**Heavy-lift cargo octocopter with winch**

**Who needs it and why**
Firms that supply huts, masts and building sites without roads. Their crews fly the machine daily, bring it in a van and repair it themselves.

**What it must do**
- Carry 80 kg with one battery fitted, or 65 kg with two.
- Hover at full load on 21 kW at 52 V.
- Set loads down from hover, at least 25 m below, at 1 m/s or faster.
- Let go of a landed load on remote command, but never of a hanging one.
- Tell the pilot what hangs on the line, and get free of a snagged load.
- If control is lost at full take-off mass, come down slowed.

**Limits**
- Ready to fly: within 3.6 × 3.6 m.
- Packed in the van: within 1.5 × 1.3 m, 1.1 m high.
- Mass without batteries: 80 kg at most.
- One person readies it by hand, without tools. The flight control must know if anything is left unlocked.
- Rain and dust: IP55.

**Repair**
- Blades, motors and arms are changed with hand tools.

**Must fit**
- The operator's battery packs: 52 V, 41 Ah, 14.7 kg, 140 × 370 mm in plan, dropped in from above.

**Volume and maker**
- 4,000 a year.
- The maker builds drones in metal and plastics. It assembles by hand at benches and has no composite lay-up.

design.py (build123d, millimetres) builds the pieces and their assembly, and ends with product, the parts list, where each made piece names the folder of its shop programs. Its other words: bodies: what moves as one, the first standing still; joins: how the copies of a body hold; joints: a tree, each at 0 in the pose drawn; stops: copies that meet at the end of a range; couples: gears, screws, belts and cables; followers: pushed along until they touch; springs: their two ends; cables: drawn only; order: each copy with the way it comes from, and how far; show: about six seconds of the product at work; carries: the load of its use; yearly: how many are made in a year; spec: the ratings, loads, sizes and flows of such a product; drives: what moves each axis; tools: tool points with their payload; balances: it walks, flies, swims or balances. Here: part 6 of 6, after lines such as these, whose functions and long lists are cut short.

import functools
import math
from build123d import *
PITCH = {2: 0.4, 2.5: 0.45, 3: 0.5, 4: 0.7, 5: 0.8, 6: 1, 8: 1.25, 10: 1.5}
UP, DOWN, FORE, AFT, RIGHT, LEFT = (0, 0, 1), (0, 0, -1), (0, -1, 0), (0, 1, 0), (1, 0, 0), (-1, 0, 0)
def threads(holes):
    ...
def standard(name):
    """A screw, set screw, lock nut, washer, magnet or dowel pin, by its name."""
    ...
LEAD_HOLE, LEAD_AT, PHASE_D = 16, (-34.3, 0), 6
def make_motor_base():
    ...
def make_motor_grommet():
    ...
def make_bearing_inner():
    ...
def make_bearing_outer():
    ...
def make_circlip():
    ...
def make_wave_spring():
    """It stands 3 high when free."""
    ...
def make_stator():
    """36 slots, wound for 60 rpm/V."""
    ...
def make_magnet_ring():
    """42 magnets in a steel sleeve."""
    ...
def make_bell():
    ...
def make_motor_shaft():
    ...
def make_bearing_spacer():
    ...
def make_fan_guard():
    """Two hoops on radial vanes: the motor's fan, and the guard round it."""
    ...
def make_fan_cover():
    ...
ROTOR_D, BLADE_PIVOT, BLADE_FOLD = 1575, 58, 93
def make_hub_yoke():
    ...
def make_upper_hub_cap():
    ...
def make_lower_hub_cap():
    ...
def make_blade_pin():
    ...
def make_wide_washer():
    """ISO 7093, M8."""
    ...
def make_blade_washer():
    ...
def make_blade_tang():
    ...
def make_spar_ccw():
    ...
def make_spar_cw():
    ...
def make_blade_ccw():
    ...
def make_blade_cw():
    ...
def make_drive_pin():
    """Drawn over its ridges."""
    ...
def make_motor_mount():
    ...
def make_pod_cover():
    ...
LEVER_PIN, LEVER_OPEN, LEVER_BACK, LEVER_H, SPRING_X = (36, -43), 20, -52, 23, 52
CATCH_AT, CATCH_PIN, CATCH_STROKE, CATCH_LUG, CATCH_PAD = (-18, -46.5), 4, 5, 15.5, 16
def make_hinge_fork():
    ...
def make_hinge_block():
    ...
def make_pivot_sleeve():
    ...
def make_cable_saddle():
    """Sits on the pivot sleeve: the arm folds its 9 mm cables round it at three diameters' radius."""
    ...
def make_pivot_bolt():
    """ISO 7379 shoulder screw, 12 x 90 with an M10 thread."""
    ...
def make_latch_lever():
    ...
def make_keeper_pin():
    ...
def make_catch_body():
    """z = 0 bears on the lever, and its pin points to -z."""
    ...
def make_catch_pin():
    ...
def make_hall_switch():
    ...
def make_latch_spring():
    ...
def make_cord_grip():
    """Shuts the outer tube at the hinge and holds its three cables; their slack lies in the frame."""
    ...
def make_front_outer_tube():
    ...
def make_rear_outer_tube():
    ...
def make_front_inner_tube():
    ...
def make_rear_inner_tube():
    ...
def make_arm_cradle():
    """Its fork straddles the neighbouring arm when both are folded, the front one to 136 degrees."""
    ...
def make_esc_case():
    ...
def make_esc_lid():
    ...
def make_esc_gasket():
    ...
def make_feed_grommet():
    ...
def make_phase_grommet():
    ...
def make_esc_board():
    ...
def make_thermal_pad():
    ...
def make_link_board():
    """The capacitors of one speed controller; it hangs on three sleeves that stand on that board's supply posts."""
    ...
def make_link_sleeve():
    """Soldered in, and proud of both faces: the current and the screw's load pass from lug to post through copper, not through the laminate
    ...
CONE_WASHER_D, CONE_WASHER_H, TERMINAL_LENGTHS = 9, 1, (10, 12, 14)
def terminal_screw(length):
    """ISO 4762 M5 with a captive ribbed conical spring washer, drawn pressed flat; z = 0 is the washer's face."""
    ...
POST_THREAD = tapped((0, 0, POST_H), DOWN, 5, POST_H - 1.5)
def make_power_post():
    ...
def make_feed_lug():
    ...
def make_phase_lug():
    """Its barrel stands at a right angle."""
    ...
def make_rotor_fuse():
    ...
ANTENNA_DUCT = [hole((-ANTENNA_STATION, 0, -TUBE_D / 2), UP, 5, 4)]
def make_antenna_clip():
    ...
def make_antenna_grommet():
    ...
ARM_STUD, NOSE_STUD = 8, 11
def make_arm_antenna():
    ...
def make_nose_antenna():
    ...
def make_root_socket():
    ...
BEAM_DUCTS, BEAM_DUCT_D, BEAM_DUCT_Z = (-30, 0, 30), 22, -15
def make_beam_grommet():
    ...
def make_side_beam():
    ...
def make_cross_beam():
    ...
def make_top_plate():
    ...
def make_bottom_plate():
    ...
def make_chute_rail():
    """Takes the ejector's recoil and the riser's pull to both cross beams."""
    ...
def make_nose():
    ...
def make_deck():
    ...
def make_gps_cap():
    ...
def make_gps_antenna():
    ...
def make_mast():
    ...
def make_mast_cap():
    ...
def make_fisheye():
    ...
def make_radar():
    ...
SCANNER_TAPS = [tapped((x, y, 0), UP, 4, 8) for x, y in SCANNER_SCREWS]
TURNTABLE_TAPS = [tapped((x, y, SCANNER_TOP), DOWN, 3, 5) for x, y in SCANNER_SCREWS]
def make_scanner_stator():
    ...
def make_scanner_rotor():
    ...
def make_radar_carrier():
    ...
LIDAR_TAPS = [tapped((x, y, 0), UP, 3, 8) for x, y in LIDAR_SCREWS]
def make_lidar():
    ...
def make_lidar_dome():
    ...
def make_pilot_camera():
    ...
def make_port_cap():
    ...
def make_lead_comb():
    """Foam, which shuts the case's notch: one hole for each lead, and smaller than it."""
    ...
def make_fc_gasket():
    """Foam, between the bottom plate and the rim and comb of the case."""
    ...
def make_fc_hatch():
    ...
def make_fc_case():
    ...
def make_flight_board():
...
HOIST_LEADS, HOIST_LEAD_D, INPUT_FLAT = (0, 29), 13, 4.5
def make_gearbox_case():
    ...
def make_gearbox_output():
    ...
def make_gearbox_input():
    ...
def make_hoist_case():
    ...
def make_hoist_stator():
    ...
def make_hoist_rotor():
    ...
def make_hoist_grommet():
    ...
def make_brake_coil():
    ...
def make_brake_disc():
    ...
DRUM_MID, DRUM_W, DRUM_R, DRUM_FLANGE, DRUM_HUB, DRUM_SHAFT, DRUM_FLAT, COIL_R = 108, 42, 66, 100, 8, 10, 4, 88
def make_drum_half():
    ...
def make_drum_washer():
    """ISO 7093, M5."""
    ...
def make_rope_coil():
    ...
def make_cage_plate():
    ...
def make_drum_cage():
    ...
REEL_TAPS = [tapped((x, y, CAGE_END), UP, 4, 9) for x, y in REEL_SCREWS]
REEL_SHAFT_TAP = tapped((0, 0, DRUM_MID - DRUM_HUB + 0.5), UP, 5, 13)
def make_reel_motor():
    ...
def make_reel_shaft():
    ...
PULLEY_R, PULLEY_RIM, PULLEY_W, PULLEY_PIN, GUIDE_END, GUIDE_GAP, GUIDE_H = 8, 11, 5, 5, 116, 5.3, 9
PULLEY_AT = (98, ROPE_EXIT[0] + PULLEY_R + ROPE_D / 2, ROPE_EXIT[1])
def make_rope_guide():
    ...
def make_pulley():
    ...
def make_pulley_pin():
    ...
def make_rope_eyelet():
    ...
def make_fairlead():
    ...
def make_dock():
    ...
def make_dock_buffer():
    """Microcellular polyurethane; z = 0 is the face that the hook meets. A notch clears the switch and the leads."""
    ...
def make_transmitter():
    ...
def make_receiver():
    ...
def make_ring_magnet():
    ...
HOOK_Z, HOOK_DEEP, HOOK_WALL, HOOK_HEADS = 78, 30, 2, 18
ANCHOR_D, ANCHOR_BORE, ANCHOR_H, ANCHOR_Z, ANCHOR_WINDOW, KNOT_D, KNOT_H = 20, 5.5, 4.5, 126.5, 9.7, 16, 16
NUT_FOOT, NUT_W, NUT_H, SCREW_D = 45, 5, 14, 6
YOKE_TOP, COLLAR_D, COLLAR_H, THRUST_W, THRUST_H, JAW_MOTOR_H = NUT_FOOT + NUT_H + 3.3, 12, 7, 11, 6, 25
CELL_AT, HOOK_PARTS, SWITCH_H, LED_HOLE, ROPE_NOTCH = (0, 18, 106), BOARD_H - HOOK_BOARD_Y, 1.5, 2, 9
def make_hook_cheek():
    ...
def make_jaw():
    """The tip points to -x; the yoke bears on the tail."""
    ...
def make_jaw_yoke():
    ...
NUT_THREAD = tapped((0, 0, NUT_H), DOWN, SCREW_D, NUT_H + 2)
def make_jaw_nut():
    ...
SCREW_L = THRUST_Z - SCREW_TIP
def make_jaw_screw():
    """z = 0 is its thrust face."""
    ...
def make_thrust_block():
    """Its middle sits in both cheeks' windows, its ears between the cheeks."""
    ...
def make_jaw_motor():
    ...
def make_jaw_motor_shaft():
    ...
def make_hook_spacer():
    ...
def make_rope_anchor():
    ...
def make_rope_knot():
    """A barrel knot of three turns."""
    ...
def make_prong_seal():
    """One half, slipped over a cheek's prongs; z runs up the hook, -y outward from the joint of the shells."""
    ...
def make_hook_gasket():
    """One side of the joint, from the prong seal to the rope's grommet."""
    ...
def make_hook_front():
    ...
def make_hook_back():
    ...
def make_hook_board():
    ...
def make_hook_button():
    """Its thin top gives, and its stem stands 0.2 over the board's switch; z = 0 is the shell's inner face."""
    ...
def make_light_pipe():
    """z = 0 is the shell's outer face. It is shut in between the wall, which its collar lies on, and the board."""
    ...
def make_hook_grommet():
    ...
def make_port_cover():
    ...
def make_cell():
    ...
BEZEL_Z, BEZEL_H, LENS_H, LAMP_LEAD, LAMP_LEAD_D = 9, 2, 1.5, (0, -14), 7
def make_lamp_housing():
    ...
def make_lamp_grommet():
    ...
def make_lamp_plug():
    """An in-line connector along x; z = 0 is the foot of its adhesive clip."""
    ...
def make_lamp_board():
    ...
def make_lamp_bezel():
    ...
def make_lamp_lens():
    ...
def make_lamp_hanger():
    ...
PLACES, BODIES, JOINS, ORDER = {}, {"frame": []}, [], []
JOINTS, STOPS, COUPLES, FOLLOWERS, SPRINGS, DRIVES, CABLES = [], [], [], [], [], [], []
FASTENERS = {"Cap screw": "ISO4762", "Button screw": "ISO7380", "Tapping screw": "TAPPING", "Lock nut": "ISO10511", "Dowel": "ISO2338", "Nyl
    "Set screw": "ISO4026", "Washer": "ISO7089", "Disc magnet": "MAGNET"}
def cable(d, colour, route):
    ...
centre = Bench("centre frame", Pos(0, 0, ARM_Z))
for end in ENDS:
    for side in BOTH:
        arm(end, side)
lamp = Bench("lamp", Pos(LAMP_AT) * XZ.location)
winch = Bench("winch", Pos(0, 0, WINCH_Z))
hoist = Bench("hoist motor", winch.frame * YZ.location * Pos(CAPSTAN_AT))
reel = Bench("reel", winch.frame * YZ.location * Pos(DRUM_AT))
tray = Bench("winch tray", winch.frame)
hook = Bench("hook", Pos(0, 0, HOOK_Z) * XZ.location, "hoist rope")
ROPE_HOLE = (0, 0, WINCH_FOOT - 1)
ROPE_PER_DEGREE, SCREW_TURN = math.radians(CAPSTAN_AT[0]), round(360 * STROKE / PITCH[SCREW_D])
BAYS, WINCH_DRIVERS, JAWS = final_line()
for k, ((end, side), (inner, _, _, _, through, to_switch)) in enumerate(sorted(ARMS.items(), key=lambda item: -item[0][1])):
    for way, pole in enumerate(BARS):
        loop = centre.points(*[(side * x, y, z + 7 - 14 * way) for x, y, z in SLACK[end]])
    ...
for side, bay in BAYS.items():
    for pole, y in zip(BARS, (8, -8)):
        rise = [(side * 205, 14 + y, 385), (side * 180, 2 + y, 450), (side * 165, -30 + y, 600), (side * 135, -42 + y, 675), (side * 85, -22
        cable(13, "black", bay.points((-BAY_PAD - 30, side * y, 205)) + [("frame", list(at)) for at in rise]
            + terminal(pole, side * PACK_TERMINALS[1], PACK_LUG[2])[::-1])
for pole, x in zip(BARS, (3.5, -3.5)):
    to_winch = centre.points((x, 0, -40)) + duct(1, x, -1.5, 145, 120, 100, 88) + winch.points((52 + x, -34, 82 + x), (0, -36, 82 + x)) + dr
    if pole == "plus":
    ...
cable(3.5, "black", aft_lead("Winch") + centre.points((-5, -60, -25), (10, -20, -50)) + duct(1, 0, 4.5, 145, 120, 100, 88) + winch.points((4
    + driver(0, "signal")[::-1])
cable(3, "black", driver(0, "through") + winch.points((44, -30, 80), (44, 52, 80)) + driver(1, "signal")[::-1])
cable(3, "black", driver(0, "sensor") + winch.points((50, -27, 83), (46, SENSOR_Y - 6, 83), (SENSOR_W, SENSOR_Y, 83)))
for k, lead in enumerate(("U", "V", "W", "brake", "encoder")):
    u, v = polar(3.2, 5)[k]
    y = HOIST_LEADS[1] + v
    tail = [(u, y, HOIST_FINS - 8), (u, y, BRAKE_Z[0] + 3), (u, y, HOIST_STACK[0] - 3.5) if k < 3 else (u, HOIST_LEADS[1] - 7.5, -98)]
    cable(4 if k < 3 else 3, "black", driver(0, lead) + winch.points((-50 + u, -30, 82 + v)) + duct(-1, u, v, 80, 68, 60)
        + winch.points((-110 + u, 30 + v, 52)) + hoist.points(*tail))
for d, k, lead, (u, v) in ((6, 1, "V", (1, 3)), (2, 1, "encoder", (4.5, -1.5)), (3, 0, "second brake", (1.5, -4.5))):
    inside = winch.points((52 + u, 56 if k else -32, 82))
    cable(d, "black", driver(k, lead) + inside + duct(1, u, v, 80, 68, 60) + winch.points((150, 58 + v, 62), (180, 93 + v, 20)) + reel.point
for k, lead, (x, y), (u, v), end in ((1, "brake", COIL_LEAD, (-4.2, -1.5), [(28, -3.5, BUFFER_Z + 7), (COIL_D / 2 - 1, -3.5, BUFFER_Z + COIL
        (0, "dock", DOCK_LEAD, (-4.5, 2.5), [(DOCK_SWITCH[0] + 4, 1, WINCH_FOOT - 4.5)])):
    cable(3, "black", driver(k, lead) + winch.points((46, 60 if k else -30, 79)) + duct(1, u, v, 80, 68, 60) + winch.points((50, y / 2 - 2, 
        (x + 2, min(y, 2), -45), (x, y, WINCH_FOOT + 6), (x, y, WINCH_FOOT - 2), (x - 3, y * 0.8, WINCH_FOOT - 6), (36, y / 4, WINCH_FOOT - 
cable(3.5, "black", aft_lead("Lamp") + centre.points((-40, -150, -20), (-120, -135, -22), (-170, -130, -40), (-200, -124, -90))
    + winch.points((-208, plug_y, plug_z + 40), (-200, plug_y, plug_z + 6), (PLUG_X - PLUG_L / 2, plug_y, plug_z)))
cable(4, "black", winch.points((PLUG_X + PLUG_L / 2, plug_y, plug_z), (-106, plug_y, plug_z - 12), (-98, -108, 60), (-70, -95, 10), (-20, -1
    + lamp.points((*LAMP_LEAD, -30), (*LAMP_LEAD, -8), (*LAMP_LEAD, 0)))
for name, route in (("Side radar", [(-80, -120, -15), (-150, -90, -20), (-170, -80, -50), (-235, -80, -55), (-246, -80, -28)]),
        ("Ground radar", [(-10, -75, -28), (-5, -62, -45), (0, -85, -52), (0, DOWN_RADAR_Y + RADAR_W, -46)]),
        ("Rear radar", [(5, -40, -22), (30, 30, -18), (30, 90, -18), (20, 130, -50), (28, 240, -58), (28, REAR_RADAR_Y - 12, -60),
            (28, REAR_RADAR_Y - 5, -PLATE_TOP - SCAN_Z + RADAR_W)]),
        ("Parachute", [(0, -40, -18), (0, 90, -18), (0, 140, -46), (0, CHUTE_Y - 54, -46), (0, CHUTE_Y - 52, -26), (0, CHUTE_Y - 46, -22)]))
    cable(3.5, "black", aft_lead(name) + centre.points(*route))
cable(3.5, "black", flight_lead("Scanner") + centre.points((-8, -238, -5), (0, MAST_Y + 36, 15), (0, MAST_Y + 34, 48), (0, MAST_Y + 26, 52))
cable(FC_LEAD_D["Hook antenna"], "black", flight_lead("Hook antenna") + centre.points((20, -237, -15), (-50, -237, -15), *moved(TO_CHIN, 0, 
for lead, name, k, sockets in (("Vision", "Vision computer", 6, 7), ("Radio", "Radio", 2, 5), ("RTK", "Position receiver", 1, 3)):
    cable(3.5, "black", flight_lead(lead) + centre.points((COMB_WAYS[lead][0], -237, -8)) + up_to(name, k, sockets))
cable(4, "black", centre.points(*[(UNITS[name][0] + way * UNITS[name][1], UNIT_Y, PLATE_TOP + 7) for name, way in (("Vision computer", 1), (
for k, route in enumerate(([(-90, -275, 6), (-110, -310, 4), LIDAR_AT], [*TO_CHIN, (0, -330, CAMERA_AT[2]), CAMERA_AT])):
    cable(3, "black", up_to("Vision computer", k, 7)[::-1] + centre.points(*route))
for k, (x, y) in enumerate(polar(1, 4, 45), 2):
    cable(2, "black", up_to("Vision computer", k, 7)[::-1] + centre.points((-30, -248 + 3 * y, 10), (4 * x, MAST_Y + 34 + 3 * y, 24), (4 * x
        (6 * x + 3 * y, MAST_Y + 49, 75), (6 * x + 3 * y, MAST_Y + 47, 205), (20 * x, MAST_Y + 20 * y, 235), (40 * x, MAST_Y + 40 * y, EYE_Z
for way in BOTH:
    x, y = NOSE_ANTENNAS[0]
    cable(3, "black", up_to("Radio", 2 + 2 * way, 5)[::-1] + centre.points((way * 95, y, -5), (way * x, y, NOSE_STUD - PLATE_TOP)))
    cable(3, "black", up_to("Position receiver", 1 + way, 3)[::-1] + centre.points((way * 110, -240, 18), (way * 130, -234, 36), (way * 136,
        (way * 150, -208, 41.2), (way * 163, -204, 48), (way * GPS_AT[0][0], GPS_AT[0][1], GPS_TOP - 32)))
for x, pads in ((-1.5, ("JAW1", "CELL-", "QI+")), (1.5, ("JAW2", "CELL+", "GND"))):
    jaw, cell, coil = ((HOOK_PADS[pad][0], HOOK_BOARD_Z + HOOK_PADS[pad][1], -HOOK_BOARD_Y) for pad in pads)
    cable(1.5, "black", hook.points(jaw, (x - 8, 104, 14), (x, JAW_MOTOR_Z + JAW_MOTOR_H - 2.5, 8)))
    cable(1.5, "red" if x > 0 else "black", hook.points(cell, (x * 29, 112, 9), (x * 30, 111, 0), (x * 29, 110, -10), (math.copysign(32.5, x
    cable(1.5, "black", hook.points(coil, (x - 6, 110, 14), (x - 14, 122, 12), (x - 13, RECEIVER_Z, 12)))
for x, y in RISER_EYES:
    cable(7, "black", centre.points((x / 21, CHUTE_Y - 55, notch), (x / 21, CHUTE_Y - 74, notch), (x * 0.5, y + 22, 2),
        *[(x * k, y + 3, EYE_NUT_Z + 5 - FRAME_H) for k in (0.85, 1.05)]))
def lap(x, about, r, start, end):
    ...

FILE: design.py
lie, between = IDLER_R + ROPE_D / 2, Vector(IDLER_AT) - Vector(CAPSTAN_AT)
toward, spread = math.degrees(math.atan2(between.Y, between.X)), math.degrees(math.acos((CAPSTAN_AT[0] - lie) / between.length))
rear, front, laps = toward + spread, toward - spread + 360, []
for k in reversed(range(GROOVES)):
    laps += lap(IDLER_GROOVES[k], IDLER_AT, lie + 0.1, front if laps else 280, rear + 360)
    laps += lap(CAPSTAN_GROOVES[k], CAPSTAN_AT, CAPSTAN_AT[0] + 0.1, rear, front if k else 180)
feed = [(112, 74, -150), (PULLEY_AT[0] + 10.5, PULLEY_AT[1], ROPE_EXIT[1]), (PULLEY_AT[0], *ROPE_EXIT), (HALF_W - 2, *ROPE_EXIT), (IDLER_GROOVES[-1], -30, -115.5),
    (IDLER_GROOVES[-1], 0, -111)]
cable(ROPE_D, "#b8402e", winch.points(*feed, *laps, (0, 0, -50), ROPE_HOLE))
cable(ROPE_D, "#b8402e", winch.points(ROPE_HOLE) + hook.points((0, ANCHOR_Z, 0)))


def placed(piece, name):
    return [at * piece for at in PLACES[name]]


if __name__ == "__main__":
    assembly = Compound(children=[
        *placed(make_motor_base(), "Motor base"),  # Motor base
        *placed(make_bell(), "Bell"),  # Bell
        *placed(make_stator(), "Stator"),  # Stator
        *placed(make_magnet_ring(), "Magnet ring"),  # Magnet ring
        *placed(make_bearing_outer(), "Bearing outer ring"),  # Bearing outer ring
        *placed(make_bearing_inner(), "Bearing inner ring"),  # Bearing inner ring
        *placed(make_motor_shaft(), "Motor shaft"),  # Motor shaft
        *placed(make_bearing_spacer(), "Bearing spacer"),  # Bearing spacer
        *placed(make_circlip(), "Circlip"),  # Circlip
        *placed(make_wave_spring(), "Wave spring"),  # Wave spring
        *placed(make_fan_guard(), "Fan guard"),  # Fan guard
        *placed(make_fan_cover(), "Fan cover"),  # Fan cover
        *placed(make_hub_yoke(), "Hub yoke"),  # Hub yoke
        *placed(make_upper_hub_cap(), "Upper hub cap"),  # Upper hub cap
        *placed(make_lower_hub_cap(), "Lower hub cap"),  # Lower hub cap
        *placed(make_blade_pin(), "Blade pin"),  # Blade pin
        *placed(make_blade_washer(), "Blade washer"),  # Blade washer
        *placed(make_wide_washer(), "Wide washer"),  # Wide washer
        *placed(make_blade_tang(), "Blade tang"),  # Blade tang
        *placed(make_spar_ccw(), "Anticlockwise spar"),  # Anticlockwise spar
        *placed(make_spar_cw(), "Clockwise spar"),  # Clockwise spar
        *placed(make_blade_ccw(), "Anticlockwise blade"),  # Anticlockwise blade
        *placed(make_blade_cw(), "Clockwise blade"),  # Clockwise blade
        *placed(make_motor_mount(), "Motor mount"),  # Motor mount
        *placed(make_pod_cover(), "Pod cover"),  # Pod cover
        *placed(make_drive_pin(), "Drive pin"),  # Drive pin
        *placed(make_hinge_fork(), "Hinge fork"),  # Hinge fork
        *placed(make_hinge_block(), "Hinge block"),  # Hinge block
        *placed(make_pivot_sleeve(), "Pivot sleeve"),  # Pivot sleeve
        *placed(make_pivot_bolt(), "Pivot bolt"),  # Pivot bolt
        *placed(make_keeper_pin(), "Keeper pin"),  # Keeper pin
        *placed(make_latch_lever(), "Latch lever"),  # Latch lever
        *placed(make_latch_spring(), "Latch spring"),  # Latch spring
        *placed(make_cable_saddle(), "Cable saddle"),  # Cable saddle
        *placed(make_catch_body(), "Safety catch"),  # Safety catch
        *placed(make_catch_pin(), "Safety catch pin"),  # Safety catch pin
        *placed(make_hall_switch(), "Hall switch"),  # Hall switch
        *placed(make_front_outer_tube(), "Front outer tube"),  # Front outer tube
        *placed(make_front_inner_tube(), "Front inner tube"),  # Front inner tube
        *placed(make_rear_outer_tube(), "Rear outer tube"),  # Rear outer tube
        *placed(make_rear_inner_tube(), "Rear inner tube"),  # Rear inner tube
        *placed(make_arm_cradle(), "Arm cradle"),  # Arm cradle
        *placed(make_esc_case(), "Controller case"),  # Controller case
        *placed(make_esc_lid(), "Controller lid"),  # Controller lid
        *placed(make_esc_gasket(), "Controller gasket"),  # Controller gasket
        *placed(make_esc_board(), "Speed controller"),  # Speed controller
        *placed(make_thermal_pad(), "Thermal pad"),  # Thermal pad
        *placed(make_link_board(), "Link board"),  # Link board
        *placed(make_link_sleeve(), "Link sleeve"),  # Link sleeve
        *placed(make_power_post(), "Power post"),  # Power post
        *placed(make_rotor_fuse(), "Rotor fuse"),  # Rotor fuse
        *placed(make_feed_lug(), "Feed lug"),  # Feed lug
        *placed(make_phase_lug(), "Phase lug"),  # Phase lug
        *placed(make_antenna_clip(), "Antenna clip"),  # Antenna clip
        *placed(make_arm_antenna(), "Arm antenna"),  # Arm antenna
        *placed(make_nose_antenna(), "Nose antenna"),  # Nose antenna
        *placed(make_root_socket(), "Root socket"),  # Root socket
        *placed(make_side_beam(), "Side beam"),  # Side beam
        *placed(make_cross_beam(), "Cross beam"),  # Cross beam
        *placed(make_top_plate(), "Top plate"),  # Top plate
        *placed(make_bottom_plate(), "Bottom plate"),  # Bottom plate
        *placed(make_nose(), "Nose"),  # Nose
        *placed(make_deck(), "Deck"),  # Deck
        *placed(make_gps_cap(), "Antenna cap"),  # Antenna cap
        *placed(make_gps_antenna(), "Positioning antenna"),  # Positioning antenna
        *placed(make_mast(), "Mast"),  # Mast
        *placed(make_mast_cap(), "Mast cap"),  # Mast cap
        *placed(make_fisheye(), "Fisheye camera"),  # Fisheye camera
        *placed(make_radar(), "Radar"),  # Radar
        *placed(make_scanner_stator(), "Scanner motor"),  # Scanner motor
        *placed(make_scanner_rotor(), "Scanner table"),  # Scanner table
        *placed(make_radar_carrier(), "Radar carrier"),  # Radar carrier
        *placed(make_lidar(), "Lidar"),  # Lidar
        *placed(make_lidar_dome(), "Lidar dome"),  # Lidar dome
        *placed(make_pilot_camera(), "Pilot camera"),  # Pilot camera
        *placed(make_port_cap(), "Port cap"),  # Port cap
        *placed(make_fc_case(), "Flight controller case"),  # Flight controller case
        *placed(make_flight_board(), "Flight board"),  # Flight board
        *placed(make_lead_comb(), "Lead comb"),  # Lead comb
        *placed(make_fc_gasket(), "Flight controller gasket"),  # Flight controller gasket
        *placed(make_fc_hatch(), "Flight controller hatch"),  # Flight controller hatch
        *placed(make_vision_computer(), "Vision computer"),  # Vision computer
        *placed(make_radio(), "Radio"),  # Radio
        *placed(make_position_receiver(), "Position receiver"),  # Position receiver
        *placed(make_hook_antenna(), "Hook antenna"),  # Hook antenna
        *placed(make_terminal_block(), "Terminal block"),  # Terminal block
        *placed(make_bus_bar(), "Bus bar"),  # Bus bar
        *placed(make_arm_lug(), "Arm lug"),  # Arm lug
        *placed(make_pack_lug(), "Pack lug"),  # Pack lug
        *placed(make_terminal_cover(), "Terminal cover"),  # Terminal cover
        *placed(make_fuse_holder(), "Winch fuse"),  # Winch fuse
        *placed(make_fuse_holder(), "Avionics fuse"),  # Avionics fuse
        *placed(make_chute_tub(), "Parachute tub"),  # Parachute tub
        *placed(make_chute_lid(), "Parachute lid"),  # Parachute lid
        *placed(make_ejector(), "Parachute ejector"),  # Parachute ejector
        *placed(make_canopy(), "Canopy"),  # Canopy
        *placed(make_chute_rail(), "Parachute rail"),  # Parachute rail
        *placed(make_eye_nut(), "Riser eye"),  # Riser eye
        *placed(make_leg_loop(), "Leg loop"),  # Leg loop
        *placed(make_front_right_bracket(), "Front right leg bracket"),  # Front right leg bracket
        *placed(make_front_left_bracket(), "Front left leg bracket"),  # Front left leg bracket
        *placed(make_rear_right_bracket(), "Rear right leg bracket"),  # Rear right leg bracket
        *placed(make_rear_left_bracket(), "Rear left leg bracket"),  # Rear left leg bracket
        *placed(make_front_tee_cap(), "Front tee cap"),  # Front tee cap
        *placed(make_front_tee_base(), "Front tee base"),  # Front tee base
        *placed(make_front_brace(), "Front brace"),  # Front brace
        *placed(make_rear_tee_cap(), "Rear tee cap"),  # Rear tee cap
        *placed(make_rear_tee_base(), "Rear tee base"),  # Rear tee base
        *placed(make_rear_brace(), "Rear brace"),  # Rear brace
        *placed(make_shoe(), "Shoe"),  # Shoe
        *placed(make_payload_beam(), "Payload beam"),  # Payload beam
        *placed(make_beam_sleeve(), "Beam sleeve"),  # Beam sleeve
        *placed(make_beam_saddle(), "Beam saddle"),  # Beam saddle
        *placed(make_hanger(), "Hanger"),  # Hanger
        *placed(make_bay_strut(), "Bay strut"),  # Bay strut
        *placed(make_bay(), "Battery bay"),  # Battery bay
        *placed(make_bay_guide(), "Bay guide"),  # Bay guide
        *placed(make_pack_catch(), "Pack catch"),  # Pack catch
        *placed(make_pack_socket(), "Pack socket"),  # Pack socket
        *placed(make_socket_pins(), "Socket pins"),  # Socket pins
        *placed(make_winch_tray(), "Winch tray"),  # Winch tray
        *placed(make_tray_cover(), "Tray cover"),  # Tray cover
        *placed(make_winch_board(), "Winch controller"),  # Winch controller
        *placed(make_winch_pad(), "Winch controller pad"),  # Winch controller pad
        *placed(make_tray_seal(), "Tray seal"),  # Tray seal
        *placed(make_force_sensor(), "Force sensor"),  # Force sensor
        *placed(make_left_housing(), "Left housing"),  # Left housing
        *placed(make_right_housing(), "Right housing"),  # Right housing
        *placed(make_capstan(), "Capstan"),  # Capstan
        *placed(make_idler(), "Idler"),  # Idler
        *placed(make_idler_axle(), "Idler axle"),  # Idler axle
        *placed(make_key(), "Key"),  # Key
        *placed(make_gearbox_case(), "Gearbox case"),  # Gearbox case
        *placed(make_gearbox_output(), "Gearbox output"),  # Gearbox output
        *placed(make_gearbox_input(), "Gearbox input"),  # Gearbox input
        *placed(make_hoist_case(), "Hoist motor case"),  # Hoist motor case
        *placed(make_hoist_stator(), "Hoist stator"),  # Hoist stator
        *placed(make_hoist_rotor(), "Hoist rotor"),  # Hoist rotor
        *placed(make_brake_coil(), "Brake coil"),  # Brake coil
        *placed(make_brake_disc(), "Brake disc"),  # Brake disc
        *placed(make_drum_half(), "Drum half"),  # Drum half
        *placed(make_drum_washer(), "Drum washer"),  # Drum washer
        *placed(make_rope_coil(), "Rope coil"),  # Rope coil
        *placed(make_cage_plate(), "Cage plate"),  # Cage plate
        *placed(make_drum_cage(), "Drum cage"),  # Drum cage
        *placed(make_reel_motor(), "Reel motor"),  # Reel motor
        *placed(make_reel_shaft(), "Reel shaft"),  # Reel shaft
        *placed(make_rope_guide(), "Rope guide"),  # Rope guide
        *placed(make_pulley(), "Pulley"),  # Pulley
        *placed(make_rope_eyelet(), "Rope eyelet"),  # Rope eyelet
        *placed(make_fairlead(), "Fairlead"),  # Fairlead
        *placed(make_dock(), "Dock"),  # Dock
        *placed(make_dock_buffer(), "Dock buffer"),  # Dock buffer
        *placed(make_transmitter(), "Charging transmitter"),  # Charging transmitter
        *placed(make_receiver(), "Charging receiver"),  # Charging receiver
        *placed(make_ring_magnet(), "Ring magnet"),  # Ring magnet
        *placed(make_rope_anchor(), "Rope anchor"),  # Rope anchor
        *placed(make_rope_knot(), "Rope knot"),  # Rope knot
        *placed(make_prong_seal(), "Prong seal"),  # Prong seal
        *placed(make_hook_gasket(), "Hook gasket"),  # Hook gasket
        *placed(make_winch_pane(), "Winch pane"),  # Winch pane
        *placed(make_pulley_pin(), "Pulley pin"),  # Pulley pin
        *placed(make_hook_cheek(), "Hook cheek"),  # Hook cheek
        *placed(make_jaw(), "Jaw"),  # Jaw
        *placed(make_jaw_yoke(), "Jaw yoke"),  # Jaw yoke
        *placed(make_jaw_nut(), "Jaw nut"),  # Jaw nut
        *placed(make_jaw_screw(), "Jaw screw"),  # Jaw screw
        *placed(make_thrust_block(), "Thrust block"),  # Thrust block
        *placed(make_jaw_motor(), "Jaw motor"),  # Jaw motor
        *placed(make_jaw_motor_shaft(), "Jaw motor shaft"),  # Jaw motor shaft
        *placed(make_hook_spacer(), "Hook spacer"),  # Hook spacer
        *placed(make_hook_front(), "Hook front"),  # Hook front
        *placed(make_hook_back(), "Hook back"),  # Hook back
        *placed(make_hook_board(), "Hook board"),  # Hook board
        *placed(make_hook_button(), "Hook button"),  # Hook button
        *placed(make_light_pipe(), "Light pipe"),  # Light pipe
        *placed(make_port_cover(), "Port cover"),  # Port cover
        *placed(make_cell(), "Cell"),  # Cell
        *placed(make_lamp_housing(), "Lamp housing"),  # Lamp housing
        *placed(make_lamp_board(), "Lamp board"),  # Lamp board
        *placed(make_lamp_bezel(), "Lamp bezel"),  # Lamp bezel
        *placed(make_lamp_lens(), "Lamp lens"),  # Lamp lens
        *placed(make_lamp_hanger(), "Lamp hanger"),  # Lamp hanger
        *placed(make_lamp_plug(), "Lamp plug"),  # Lamp plug
        *placed(make_cord_grip(), "Hinge cord grip"),  # Hinge cord grip
        *placed(make_feed_grommet(), "Feed grommet"),  # Feed grommet
        *placed(make_phase_grommet(), "Phase grommet"),  # Phase grommet
        *placed(make_motor_grommet(), "Motor grommet"),  # Motor grommet
        *placed(make_antenna_grommet(), "Antenna grommet"),  # Antenna grommet
        *placed(make_beam_grommet(), "Beam grommet"),  # Beam grommet
        *placed(make_tray_grommet(), "Tray grommet"),  # Tray grommet
        *placed(make_cover_grommet(), "Cover grommet"),  # Cover grommet
        *placed(make_hoist_grommet(), "Hoist grommet"),  # Hoist grommet
        *placed(make_lamp_grommet(), "Lamp grommet"),  # Lamp grommet
        *placed(make_hook_grommet(), "Hook grommet"),  # Hook grommet
        *placed(standard("ISO7380 M3x6"), "Button screw M3x6"),  # Button screw M3x6
        *placed(standard("ISO7380 M3x8"), "Button screw M3x8"),  # Button screw M3x8
        *placed(standard("ISO7380 M3x12"), "Button screw M3x12"),  # Button screw M3x12
        *placed(standard("ISO7380 M4x6"), "Button screw M4x6"),  # Button screw M4x6
        *placed(standard("ISO7380 M4x8"), "Button screw M4x8"),  # Button screw M4x8
        *placed(standard("ISO7380 M4x10"), "Button screw M4x10"),  # Button screw M4x10
        *placed(standard("ISO7380 M4x12"), "Button screw M4x12"),  # Button screw M4x12
        *placed(standard("ISO7380 M4x14"), "Button screw M4x14"),  # Button screw M4x14
        *placed(standard("ISO7380 M5x8"), "Button screw M5x8"),  # Button screw M5x8
        *placed(standard("ISO7380 M5x10"), "Button screw M5x10"),  # Button screw M5x10
        *placed(standard("ISO7380 M5x12"), "Button screw M5x12"),  # Button screw M5x12
        *placed(standard("ISO7380 M5x14"), "Button screw M5x14"),  # Button screw M5x14
        *placed(standard("ISO7380 M5x20"), "Button screw M5x20"),  # Button screw M5x20
        *placed(standard("ISO7380 M5x50"), "Button screw M5x50"),  # Button screw M5x50
        *placed(standard("ISO7380 M6x10"), "Button screw M6x10"),  # Button screw M6x10
        *placed(standard("ISO7380 M6x12"), "Button screw M6x12"),  # Button screw M6x12
        *placed(standard("ISO7380 M8x16"), "Button screw M8x16"),  # Button screw M8x16
        *placed(standard("ISO7380 M8x20"), "Button screw M8x20"),  # Button screw M8x20
        *placed(standard("ISO4762 M3x8"), "Cap screw M3x8"),  # Cap screw M3x8
        *placed(standard("ISO4762 M3x20"), "Cap screw M3x20"),  # Cap screw M3x20
        *placed(standard("ISO4762 M4x12"), "Cap screw M4x12"),  # Cap screw M4x12
        *placed(standard("ISO4762 M4x50"), "Cap screw M4x50"),  # Cap screw M4x50
        *placed(terminal_screw(10), "Terminal screw M5x10"),  # Terminal screw M5x10
        *placed(terminal_screw(12), "Terminal screw M5x12"),  # Terminal screw M5x12
        *placed(terminal_screw(14), "Terminal screw M5x14"),  # Terminal screw M5x14
        *placed(standard("ISO4762 M5x12"), "Cap screw M5x12"),  # Cap screw M5x12

        *placed(standard("ISO4762 M5x16"), "Cap screw M5x16"),  # Cap screw M5x16
        *placed(standard("ISO4762 M5x40"), "Cap screw M5x40"),  # Cap screw M5x40
        *placed(standard("ISO4762 M6x16"), "Cap screw M6x16"),  # Cap screw M6x16
        *placed(standard("ISO4762 M6x35"), "Cap screw M6x35"),  # Cap screw M6x35
        *placed(standard("ISO4762 M6x45"), "Cap screw M6x45"),  # Cap screw M6x45
        *placed(standard("ISO4762 M6x85"), "Cap screw M6x85"),  # Cap screw M6x85
        *placed(standard("ISO4762 M6x120"), "Cap screw M6x120"),  # Cap screw M6x120
        *placed(standard("ISO4762 M6x150"), "Cap screw M6x150"),  # Cap screw M6x150
        *placed(standard("ISO4762 M8x45"), "Cap screw M8x45"),  # Cap screw M8x45
        *placed(standard("ISO2338 3x8"), "Dowel 3x8"),  # Dowel 3x8
        *placed(standard("ISO2338 4x12"), "Dowel 4x12"),  # Dowel 4x12
        *placed(standard("ISO2338 5x12"), "Dowel 5x12"),  # Dowel 5x12
        *placed(standard("ISO2338 6x45"), "Dowel 6x45"),  # Dowel 6x45
        *placed(standard("ISO10511 M4"), "Lock nut M4"),  # Lock nut M4
        *placed(standard("ISO10511 M5"), "Lock nut M5"),  # Lock nut M5
        *placed(standard("ISO10511 M6"), "Lock nut M6"),  # Lock nut M6
        *placed(standard("ISO10511 M10"), "Lock nut M10"),  # Lock nut M10
        *placed(standard("NYLON M4"), "Nylon washer M4"),  # Nylon washer M4
        *placed(standard("ISO4026 M3x4"), "Set screw M3x4"),  # Set screw M3x4
        *placed(standard("ISO4026 M4x4"), "Set screw M4x4"),  # Set screw M4x4
        *placed(standard("ISO4026 M6x6"), "Set screw M6x6"),  # Set screw M6x6
        *placed(standard("MAGNET 4x2"), "Disc magnet 4x2"),  # Disc magnet 4x2
        *placed(standard("TAPPING 2.9x6.5"), "Tapping screw 2.9x6.5"),  # Tapping screw 2.9x6.5
        *placed(standard("TAPPING 2.9x8"), "Tapping screw 2.9x8"),  # Tapping screw 2.9x8
        *placed(standard("TAPPING 2.9x9.5"), "Tapping screw 2.9x9.5"),  # Tapping screw 2.9x9.5
        *placed(standard("TAPPING 2.9x32"), "Tapping screw 2.9x32"),  # Tapping screw 2.9x32
        *placed(standard("TAPPING 3.5x13"), "Tapping screw 3.5x13"),  # Tapping screw 3.5x13
        *placed(standard("TAPPING 3.5x16"), "Tapping screw 3.5x16"),  # Tapping screw 3.5x16
        *placed(standard("TAPPING 4.2x13"), "Tapping screw 4.2x13"),  # Tapping screw 4.2x13
        *placed(standard("TAPPING 4.2x16"), "Tapping screw 4.2x16"),  # Tapping screw 4.2x16
        *placed(standard("ISO7089 M6"), "Washer M6"),  # Washer M6
    ])


def male(d, pitch, z0, z1):
    return [{"male": True, "d": d, "pitch": pitch, "from": [0, 0, z0], "to": [0, 0, z1]}]


GREY, FAN_GREY, MAST_GREY, MOTOR_GREY = "#a9abb6 plastic", "#85868f plastic", "#8f8f9a plastic", "#8b8c95 paint"
BLACK, BLACK_PLASTIC, CARBON = "#1e1e21 paint", "#202023 plastic", "#323235 paint"
PIECES = {
    "Motor base": {"folder": "motor_base", "material": "aluminium A380", "finish": MOTOR_GREY},
    "Bell": {"folder": "bell", "material": "aluminium A380", "finish": MOTOR_GREY},
    "Stator": {"bought": "frameless outrunner motor 155 x 16, windings sealed in resin, 60 rpm/V, 52 V 6 kW", "finish": "copper", "grams": 1000},
    "Magnet ring": {"bought": "frameless outrunner motor 155 x 16, windings sealed in resin, 60 rpm/V, 52 V 6 kW", "finish": "blackened steel", "grams": 225},
    "Bearing outer ring": {"bought": "BEARING 6004"},  # 2RS, with a rubber lip on each side
    "Bearing inner ring": {"bought": "BEARING 6004"},
    "Motor shaft": {"folder": "motor_shaft", "material": "stainless steel 420", "finish": "stainless steel"},
    "Bearing spacer": {"folder": "bearing_spacer", "material": "aluminium 6061-T6", "finish": "aluminium"},
    "Circlip": {"bought": "circlip DIN 472 42 x 1.75", "finish": "blackened steel", "material": "spring steel", "flexible": True},
    "Wave spring": {"bought": "wave washer for a 42 mm bearing seat, 41 x 36 x 0.5, 3 free", "finish": "steel", "material": "spring steel", "flexible": True},
    "Fan guard": {"folder": "fan_guard", "material": "PA6-GF30", "finish": FAN_GREY},
    "Fan cover": {"folder": "fan_cover", "material": "PA6-GF30", "finish": FAN_GREY},
    "Hub yoke": {"folder": "hub_yoke", "material": "aluminium A380", "finish": BLACK},
    "Upper hub cap": {"folder": "upper_hub_cap", "material": "aluminium A380", "finish": BLACK},
    "Lower hub cap": {"folder": "lower_hub_cap", "material": "aluminium A380", "finish": BLACK},
    "Blade pin": {"folder": "blade_pin", "material": "stainless steel 303", "finish": "stainless steel"},
    "Blade washer": {"folder": "blade_washer", "material": "PET", "finish": BLACK_PLASTIC},
    "Wide washer": {"bought": "washer ISO 7093 M8", "finish": "stainless steel", "material": "stainless steel 304"},
    "Blade tang": {"folder": "blade_tang", "material": "aluminium 7075-T6", "finish": "aluminium"},
    "Anticlockwise spar": {"folder": "spar_ccw", "material": "PA6-GF30", "finish": "#3c3c40 plastic"},
    "Clockwise spar": {"folder": "spar_cw", "material": "PA6-GF30", "finish": "#3c3c40 plastic"},
    "Anticlockwise blade": {"folder": "blade_ccw", "material": "PA6-GF30", "finish": "#3c3c40 plastic"},
    "Clockwise blade": {"folder": "blade_cw", "material": "PA6-GF30", "finish": "#3c3c40 plastic"},
    "Motor mount": {"folder": "motor_mount", "material": "aluminium A380", "finish": BLACK},
    "Pod cover": {"folder": "pod_cover", "material": "PA6-GF30", "finish": BLACK_PLASTIC},
    "Drive pin": {"bought": "round-head grooved pin ISO 8746 5 x 8", "finish": "stainless steel", "material": "stainless steel 303"},
    "Hinge fork": {"folder": "hinge_fork", "material": "aluminium A380", "finish": BLACK},
    "Hinge block": {"folder": "hinge_block", "material": "aluminium A380", "finish": BLACK},
    "Pivot sleeve": {"folder": "pivot_sleeve", "material": "aluminium 7075-T6", "finish": "#1e1e21 anodised"},
    "Pivot bolt": {"bought": "shoulder screw ISO 7379 12 x 90, M10", "finish": "zinc steel", "material": "alloy steel 42CrMo4",
        "threads": male(10, 1.5, -106, -89.9)},
    "Keeper pin": {"bought": "hardened dowel ISO 8734 10 x 90", "finish": "blackened steel", "material": "bearing steel 100Cr6"},
    "Latch lever": {"folder": "latch_lever", "material": "aluminium A380", "finish": BLACK},
    "Latch spring": {"folder": "latch_spring", "material": "stainless steel 304", "finish": "stainless steel"},
    "Cable saddle": {"folder": "cable_saddle", "material": "PA6-GF30", "finish": BLACK_PLASTIC},
    "Safety catch": {"bought": "sprung index plunger M8 with a rest position, pin 4, stroke 5", "finish": "blackened steel", "grams": 6,
        "threads": male(8, 1.25, -6, 0)},
    "Safety catch pin": {"bought": "sprung index plunger M8 with a rest position, pin 4, stroke 5", "finish": BLACK_PLASTIC, "grams": 5},
    "Hall switch": {"bought": "sealed Hall switch, 5 to 30 V, trips at 5 mT", "finish": BLACK_PLASTIC, "grams": 3},
    "Front outer tube": {"folder": "front_outer_tube", "material": "aluminium 7075-T6", "finish": CARBON},
    "Front inner tube": {"folder": "front_inner_tube", "material": "aluminium 7075-T6", "finish": CARBON},
    "Rear outer tube": {"folder": "rear_outer_tube", "material": "aluminium 7075-T6", "finish": CARBON},
    "Rear inner tube": {"folder": "rear_inner_tube", "material": "aluminium 7075-T6", "finish": CARBON},
    "Arm cradle": {"folder": "arm_cradle", "material": "PA6-GF30", "finish": BLACK_PLASTIC},
    "Controller case": {"folder": "esc_case", "material": "aluminium A380", "finish": BLACK},
    "Controller lid": {"folder": "esc_lid", "material": "PA6-GF30", "finish": BLACK_PLASTIC},
    "Controller gasket": {"folder": "esc_gasket", "material": "foam", "finish": "black rubber"},  # closed cells
    "Feed grommet": {"folder": "feed_grommet", "material": "silicone", "finish": "black rubber"},
    "Phase grommet": {"folder": "phase_grommet", "material": "silicone", "finish": "black rubber"},
    "Hinge cord grip": {"folder": "cord_grip", "material": "rubber EPDM", "finish": "black rubber"},
    "Speed controller": {"folder": "esc_board", "material": "FR4", "finish": "green plastic"},
    "Thermal pad": {"folder": "thermal_pad", "material": "silicone", "finish": "grey rubber"},  # ceramic-filled gap pad of 3 W/m K
    "Link board": {"folder": "link_board", "material": "FR4", "finish": "green plastic"},
    "Link sleeve": {"bought": "tinned copper solder-in spacer 5.3 x 9 x 2.4", "finish": "tin", "material": "copper"},
    "Power post": {"bought": "solder-in power post M5 x 10, 250 A", "finish": "tin", "material": "brass C360", "threads": threads([POST_THREAD])},
    "Rotor fuse": {"bought": "bolt-down MIDI fuse 58 V 175 A", "finish": BLACK_PLASTIC, "grams": 5},
    "Feed lug": {"bought": "cable lug 20 mm2, M5", "finish": "tin", "material": "copper"},
    "Phase lug": {"bought": "right-angle cable lug 10 mm2, M5", "finish": "tin", "material": "copper"},
    "Antenna clip": {"folder": "antenna_clip", "material": "PA6-GF30", "finish": BLACK_PLASTIC},
    "Arm antenna": {"bought": "rod antenna 2.4 / 5.8 GHz, 68 long", "finish": BLACK_PLASTIC, "grams": 14, "threads": male(5, 0.8, 0, ARM_STUD)},
    "Nose antenna": {"bought": "rod antenna 2.4 / 5.8 GHz, 95 long", "finish": BLACK_PLASTIC, "grams": 18, "threads": male(5, 0.8, 0, NOSE_STUD)},
    "Root socket": {"folder": "root_socket", "material": "aluminium A380", "finish": BLACK},
    "Side beam": {"folder": "side_beam", "material": "aluminium 6061-T6", "finish": BLACK},
    "Cross beam": {"folder": "cross_beam", "material": "aluminium 6061-T6", "finish": BLACK},
    "Top plate": {"folder": "top_plate", "material": "aluminium 5052-H32", "finish": BLACK},
    "Bottom plate": {"folder": "bottom_plate", "material": "aluminium 5052-H32", "finish": BLACK},
    "Nose": {"folder": "nose", "material": "PC-ABS", "finish": GREY},
    "Deck": {"folder": "deck", "material": "PC-ABS", "finish": GREY},
    "Antenna cap": {"folder": "gps_cap", "material": "ASA", "finish": MAST_GREY},
    "Positioning antenna": {"bought": "helical RTK antenna", "finish": BLACK_PLASTIC, "grams": 25},
    "Mast": {"folder": "mast", "material": "ASA", "finish": MAST_GREY},
    "Mast cap": {"folder": "mast_cap", "material": "ASA", "finish": MAST_GREY},
    "Fisheye camera": {"bought": "fisheye camera module", "finish": "#101014 plastic", "grams": 8},
    "Radar": {"bought": "millimetre-wave radar 24 V 5 W", "finish": FAN_GREY, "grams": 190},
    "Scanner motor": {"bought": "hollow-shaft gimbal motor with slip ring and encoder, 24 V 8 W", "finish": BLACK, "grams": 110,
        "threads": threads(SCANNER_TAPS)},
    "Scanner table": {"bought": "hollow-shaft gimbal motor with slip ring and encoder, 24 V 8 W", "finish": BLACK, "grams": 45,
        "threads": threads(TURNTABLE_TAPS)},
    "Radar carrier": {"folder": "radar_carrier", "material": "aluminium 5052-H32", "finish": BLACK},
    "Lidar": {"bought": "lidar 24 V 6.5 W", "finish": "#8a8b92 paint", "grams": 235, "threads": threads(LIDAR_TAPS)},
    "Lidar dome": {"bought": "lidar 24 V 6.5 W", "finish": "#123a78 plastic", "grams": 30},
    "Pilot camera": {"bought": "pilot camera 24 V 3 W", "finish": "#55565c plastic", "grams": 70},
    "Port cap": {"folder": "port_cap", "material": "silicone", "finish": "#e8601c rubber"},
    "Flight controller case": {"folder": "fc_case", "material": "aluminium A380", "finish": BLACK},
    "Flight board": {"folder": "flight_board", "material": "FR4", "finish": "green plastic"},
    "Lead comb": {"folder": "lead_comb", "material": "foam", "finish": "black rubber"},  # closed cells
    "Flight controller gasket": {"folder": "fc_gasket", "material": "foam", "finish": "black rubber"},  # closed cells
    "Flight controller hatch": {"folder": "fc_hatch", "material": "silicone", "finish": "black rubber"},
    "Vision computer": {"bought": "sealed vision computer with five camera inputs and Ethernet, 24 V 12 W", "finish": BLACK, "grams": 160,
        "threads": threads(unit_taps("Vision computer"))},
    "Radio": {"bought": "sealed video and control radio 2.4 / 5.8 GHz, four antenna ports, 24 V 8 W", "finish": BLACK, "grams": 60,
        "threads": threads(unit_taps("Radio"))},
    "Position receiver": {"bought": "sealed two-antenna RTK receiver with compass, 24 V 2 W", "finish": BLACK, "grams": 40,
        "threads": threads(unit_taps("Position receiver"))},
    "Hook antenna": {"bought": "adhesive flat antenna 868 MHz", "finish": BLACK_PLASTIC, "grams": 2},
    "Terminal block": {"folder": "terminal_block", "material": "PA6-GF30 V0", "finish": "#6c6c72 plastic"},
    "Bus bar": {"folder": "bus_bar", "material": "copper", "finish": "tin"},
    "Arm lug": {"bought": "two-hole cable lug 20 mm2, M5", "finish": "tin", "material": "copper"},
    "Pack lug": {"bought": "two-hole cable lug 50 mm2, M6", "finish": "tin", "material": "copper"},
    "Terminal cover": {"folder": "terminal_cover", "material": "silicone", "finish": "clear"},
    "Winch fuse": {"bought": "sealed fuse holder with a 58 V 40 A fuse", "finish": BLACK_PLASTIC, "grams": 25},
    "Avionics fuse": {"bought": "sealed fuse holder with a 58 V 5 A fuse", "finish": BLACK_PLASTIC, "grams": 25},
    "Parachute tub": {"folder": "chute_tub", "material": "PC-ABS", "finish": FAN_GREY},
    "Parachute lid": {"folder": "chute_lid", "material": "PC-ABS", "finish": FAN_GREY},
    "Parachute ejector": {"bought": "rescue parachute for 170 kg, packed on its gas ejector with trigger and battery", "finish": "aluminium", "grams": 750,
        "threads": threads(EJECTOR_TAPS)},
    "Canopy": {"bought": "rescue parachute for 170 kg, packed on its gas ejector with trigger and battery", "finish": "orange fabric", "material": "fabric", "grams": 2100},
    "Parachute rail": {"folder": "chute_rail", "material": "aluminium 6061-T6", "finish": BLACK},
    "Riser eye": {"bought": "eye nut DIN 582 M8", "finish": "zinc steel", "material": "steel C45", "threads": threads([EYE_NUT_THREAD])},
    "Leg loop": {"folder": "leg_loop", "material": "aluminium 6061-T6", "finish": BLACK},
    "Front right leg bracket": {"folder": "front_right_bracket", "material": "aluminium A380", "finish": BLACK},
    "Front left leg bracket": {"folder": "front_left_bracket", "material": "aluminium A380", "finish": BLACK},
    "Rear right leg bracket": {"folder": "rear_right_bracket", "material": "aluminium A380", "finish": BLACK},
    "Rear left leg bracket": {"folder": "rear_left_bracket", "material": "aluminium A380", "finish": BLACK},
    "Front tee cap": {"folder": "front_tee_cap", "material": "PA6-GF30", "finish": BLACK_PLASTIC},
    "Front tee base": {"folder": "front_tee_base", "material": "PA6-GF30", "finish": BLACK_PLASTIC},
    "Front brace": {"folder": "front_brace", "material": "aluminium 6061-T6", "finish": BLACK},
    "Rear tee cap": {"folder": "rear_tee_cap", "material": "PA6-GF30", "finish": BLACK_PLASTIC},
    "Rear tee base": {"folder": "rear_tee_base", "material": "PA6-GF30", "finish": BLACK_PLASTIC},
    "Rear brace": {"folder": "rear_brace", "material": "aluminium 6061-T6", "finish": BLACK},
    "Shoe": {"folder": "shoe", "material": "rubber EPDM", "finish": "black rubber"},
    "Payload beam": {"folder": "payload_beam", "material": "aluminium 6063-T6", "finish": BLACK},
    "Beam sleeve": {"bought": "spacer sleeve 6.4 x 10 x 32", "finish": "aluminium", "material": "aluminium 6061-T6"},
    "Beam saddle": {"folder": "beam_saddle", "material": "aluminium 5052-H32", "finish": BLACK},
    "Hanger": {"folder": "hanger", "material": "aluminium 6061-T6", "finish": BLACK},
    "Bay strut": {"folder": "bay_strut", "material": "aluminium 6063-T6", "finish": BLACK},
    "Battery bay": {"folder": "bay", "material": "PA6-GF30", "finish": BLACK_PLASTIC},
    "Bay guide": {"folder": "bay_guide", "material": "PA6-GF30", "finish": "#686a72 plastic"},
    "Pack catch": {"folder": "pack_catch", "material": "acetal (POM)", "finish": "#a8aab0 plastic"},
    "Pack socket": {"bought": "battery socket 60 V 600 A", "finish": BLACK_PLASTIC, "grams": 150},
    "Socket pins": {"bought": "battery socket 60 V 600 A", "finish": "gold", "grams": 75},
    "Winch tray": {"folder": "winch_tray", "material": "aluminium A380", "finish": BLACK},
    "Tray cover": {"folder": "tray_cover", "material": "aluminium 5052-H32", "finish": BLACK},
    "Tray seal": {"folder": "tray_seal", "material": "foam", "finish": "black rubber"},  # closed cells
    "Winch controller": {"folder": "winch_board", "material": "FR4", "finish": "green plastic"},
    "Winch controller pad": {"folder": "winch_pad", "material": "silicone", "finish": "grey rubber"},  # ceramic-filled gap pad of 3 W/m K
    "Force sensor": {"bought": "three-axis force sensor 5 kN with CAN amplifier, 12 V", "finish": BLACK, "grams": 300, "threads": threads(SENSOR_TAPS)},
    "Left housing": {"folder": "left_housing", "material": "aluminium A380", "finish": BLACK},
    "Right housing": {"folder": "right_housing", "material": "aluminium A380", "finish": BLACK},
    "Capstan": {"folder": "capstan", "material": "aluminium A380", "finish": BLACK},
    "Idler": {"folder": "idler", "material": "aluminium 6061-T6", "finish": "aluminium"},
    "Idler axle": {"folder": "idler_axle", "material": "aluminium 7075-T6", "finish": "aluminium"},
    "Key": {"bought": "parallel key DIN 6885 A 6 x 6 x 45", "finish": "steel", "material": "steel C45"},
    "Gearbox case": {"bought": "planetary gearbox 25:1, size 80", "finish": BLACK, "grams": 520},
    "Gearbox output": {"bought": "planetary gearbox 25:1, size 80", "finish": "steel", "grams": 260},
    "Gearbox input": {"bought": "planetary gearbox 25:1, size 80", "finish": "steel", "grams": 35},
    "Hoist motor case": {"folder": "hoist_case", "material": "aluminium A380", "finish": BLACK},
    "Hoist stator": {"bought": "frameless motor 76 x 17, 52 V 1.2 kW", "finish": "copper", "grams": 340},
    "Hoist rotor": {"bought": "frameless motor 76 x 17, 52 V 1.2 kW", "finish": "blackened steel", "grams": 130},
    "Brake coil": {"bought": "power-off brake with magnetic encoder, 48 V 11 W, 4.5 N m", "finish": "steel", "grams": 190},
    "Brake disc": {"bought": "power-off brake with magnetic encoder, 48 V 11 W, 4.5 N m", "finish": "steel", "grams": 40},
    "Drum half": {"folder": "drum_half", "material": "PA6-GF30", "finish": BLACK_PLASTIC},
    "Drum washer": {"bought": "washer ISO 7093 M5", "finish": "zinc steel", "material": "mild steel S235"},
    "Rope coil": {"bought": "UHMWPE rope with a polyester cover, 5 mm x 34 m, 13 kN", "finish": "#b8402e fabric", "material": "fabric", "grams": 510},
    "Cage plate": {"folder": "cage_plate", "material": "aluminium 5052-H32", "finish": BLACK},
    "Drum cage": {"folder": "drum_cage", "material": "PA6-GF30", "finish": BLACK_PLASTIC},
    "Reel motor": {"bought": "brushless gear motor with encoder and power-off brake, 52 V 60 W", "finish": BLACK, "grams": 330, "threads": threads(REEL_TAPS)},
    "Reel shaft": {"bought": "brushless gear motor with encoder and power-off brake, 52 V 60 W", "finish": "steel", "grams": 100, "threads": threads([REEL_SHAFT_TAP])},
    "Rope guide": {"folder": "rope_guide", "material": "PA6-GF30", "finish": BLACK_PLASTIC},
    "Pulley": {"folder": "pulley", "material": "acetal (POM)", "finish": BLACK_PLASTIC},
    "Rope eyelet": {"bought": "ceramic rope eyelet 8 x 12", "finish": BLACK_PLASTIC, "grams": 2},
    "Fairlead": {"folder": "fairlead", "material": "stainless steel 303", "finish": "stainless steel"},
    "Dock": {"folder": "dock", "material": "PA6-GF30", "finish": BLACK_PLASTIC},
    "Dock buffer": {"folder": "dock_buffer", "material": "foam", "finish": "black rubber"},  # microcellular polyurethane, 550 kg/m3
    "Charging transmitter": {"bought": "Qi charging transmitter, potted with its coil and ferrite shield, 52 V 5 W", "finish": "copper", "grams": 14},
    "Charging receiver": {"bought": "Qi charging receiver, potted with its coil, ferrite shield and regulator, 5 V 1 A", "finish": "copper", "grams": 12},
    "Ring magnet": {"bought": "NdFeB ring magnet N42, 49 x 43 x 3, magnetised along its axis", "finish": "nickel", "grams": 10},
    "Rope anchor": {"folder": "rope_anchor", "material": "stainless steel 303", "finish": "stainless steel"},
    "Rope knot": {"bought": "end of the 5 mm winch rope, tied in a stopper knot", "finish": "#b8402e fabric", "material": "fabric", "grams": 2},
    "Prong seal": {"folder": "prong_seal", "material": "silicone", "finish": "black rubber"},
    "Hook gasket": {"folder": "hook_gasket", "material": "foam", "finish": "black rubber"},  # closed cells
    "Winch pane": {"folder": "winch_pane", "material": "PC", "finish": "clear"},
    "Pulley pin": {"bought": "ISO2338 5x18"},
    "Hook cheek": {"folder": "hook_cheek", "material": "stainless steel 304", "finish": "stainless steel"},
    "Jaw": {"folder": "jaw", "material": "stainless steel 420", "finish": "stainless steel"},
    "Jaw yoke": {"folder": "jaw_yoke", "material": "stainless steel 420", "finish": "stainless steel"},
    "Jaw nut": {"folder": "jaw_nut", "material": "phosphor bronze", "finish": "bronze", "threads": threads([dict(NUT_THREAD, tap_depth=NUT_H)])},
    "Jaw screw": {"folder": "jaw_screw", "material": "stainless steel 420", "finish": "stainless steel",
        "threads": male(SCREW_D, PITCH[SCREW_D], COLLAR_H + 2, SCREW_L)},
    "Thrust block": {"folder": "thrust_block", "material": "phosphor bronze", "finish": "bronze"},
    "Jaw motor": {"bought": "N20 gear motor 298:1 with a 12 mm shaft, 3.7 V 1.5 W", "finish": "steel", "grams": 10},
    "Jaw motor shaft": {"bought": "N20 gear motor 298:1 with a 12 mm shaft, 3.7 V 1.5 W", "finish": "steel", "grams": 1},
    "Hook spacer": {"bought": "spacer sleeve 3.2 x 7 x 6", "finish": "stainless steel", "material": "stainless steel 304"},
    "Hook front": {"folder": "hook_front", "material": "PC-ABS", "finish": BLACK_PLASTIC},
    "Hook back": {"folder": "hook_back", "material": "PC-ABS", "finish": BLACK_PLASTIC},
    "Hook board": {"folder": "hook_board", "material": "FR4", "finish": "green plastic"},
    "Hook button": {"folder": "hook_button", "material": "TPU", "finish": "#e8601c rubber"},
    "Light pipe": {"bought": "press-in light pipe 2 x 8 with a collar", "finish": "clear", "material": "PC"},
    "Port cover": {"folder": "port_cover", "material": "silicone", "finish": "black rubber"},
    "Cell": {"bought": "CELL 18650"},
    "Lamp housing": {"folder": "lamp_housing", "material": "aluminium A380", "finish": BLACK},
    "Lamp board": {"folder": "lamp_board", "material": "FR4", "finish": "white plastic"},
    "Lamp bezel": {"folder": "lamp_bezel", "material": "PC-ABS", "finish": BLACK_PLASTIC},
    "Lamp lens": {"folder": "lamp_lens", "material": "PC", "finish": "clear"},
    "Lamp plug": {"bought": "sealed in-line connector, 2 poles, 60 V 5 A, on an adhesive clip", "finish": BLACK_PLASTIC, "grams": 12},
    "Lamp hanger": {"folder": "lamp_hanger", "material": "PA6-GF30", "finish": BLACK_PLASTIC},
}
PIECES.update({name: {"bought": f"{FASTENERS[kind]} {size}"} for name in PLACES for kind, _, size in [name.rpartition(" ")] if kind in FASTENERS})
PIECES.update({f"Terminal screw M5x{n}": {"bought": f"socket head screw M5 x {n} with a captive ribbed conical spring washer 9 x 1", "finish": "zinc steel",
    "material": "bolt steel 23MnB4", "threads": male(5, PITCH[5], CONE_WASHER_H - n, 0)} for n in TERMINAL_LENGTHS})
PIECES["Button screw M8x16"]["finish"] = "stainless steel"
GROMMETS = {"Motor": LEAD_HOLE, "Antenna": ANTENNA_DUCT[0]["d"], "Beam": BEAM_DUCT_D, "Tray": TRAY_DUCT_D, "Cover": TRAY_DUCT_D, "Hoist": HOIST_LEAD_D,
    "Lamp": LAMP_LEAD_D, "Hook": ROPE_NOTCH}
PIECES.update({f"{name} grommet": {"bought": f"rubber grommet for a {d} mm hole", "finish": "black rubber", "material": "rubber EPDM"}
    for name, d in GROMMETS.items()})


def named(*endings):
    return [joint["name"] for joint in JOINTS if joint["name"].endswith(endings)]


def spun(turns):
    return dict.fromkeys(named("rotor", "scanner"), 360 * turns)


CATCHES, LATCHES, FOLDS, BLADES = named("safety catch"), named("latch"), named("arm"), named("blade A", "blade B")
HALF_FOLDED, LOWERED = 70, 60

product = {
    "name": "Heavy-lift cargo drone with winch",
    "yearly": 4000,
    "pieces": PIECES,
    "bodies": BODIES,
    "joins": JOINS,
    "joints": JOINTS,
    "stops": STOPS,
    "couples": COUPLES,
    "followers": FOLLOWERS,
    "springs": SPRINGS,
    "drives": DRIVES,
    "tools": [{"on": "Hook cheek-1", "at": [0, 0, HOOK_Z], "payload_kg": 80}],
    "carries": [{"on": JAWS, "newtons": 785}],
    "balances": True,
    "cables": CABLES,
    "order": ORDER,
    "show": [
        {"move": dict.fromkeys(CATCHES, CATCH_STROKE), "seconds": 0.1},
        {"move": dict.fromkeys(LATCHES, LEVER_OPEN), "seconds": 0.3},
        {"move": dict.fromkeys(FOLDS, HALF_FOLDED), "seconds": 0.8},
        {"move": dict.fromkeys(FOLDS, 0), "seconds": 0.8},
        {"move": dict.fromkeys(LATCHES, 0), "seconds": 0.2},
        {"move": dict.fromkeys(CATCHES, 0), "seconds": 0.1},
        {"move": dict.fromkeys(BLADES, BLADE_FOLD), "seconds": 0.9},
        {"light": True, "move": spun(1), "seconds": 0.8, "steady": True},
        {"move": {**spun(2.5), "capstan": LOWERED / ROPE_PER_DEGREE, "storage drum": LOWERED / math.radians(COIL_R),
            "pulley": LOWERED / math.radians(PULLEY_R + ROPE_D / 2), "idler": LOWERED / math.radians(IDLER_R + ROPE_D / 2)}, "seconds": 1.1, "steady": True},
        {"move": {**spun(3.5), "jaw screw": SCREW_TURN}, "seconds": 0.7, "steady": True},
        {"move": {**spun(5), "jaw screw": 0, "capstan": 0, "storage drum": 0, "pulley": 0, "idler": 0}, "seconds": 1.1, "steady": True},
    ],
    "spec": {"grams": 68200, "size": [1820, 1840, 975], "volts": 52, "watts": 21000, "ip": 55,
        "loads": [{"on": "Motor mount-3", "newtons": 804, "way": UP}]},  # 82 kgf of thrust on the longer, rear arm
}
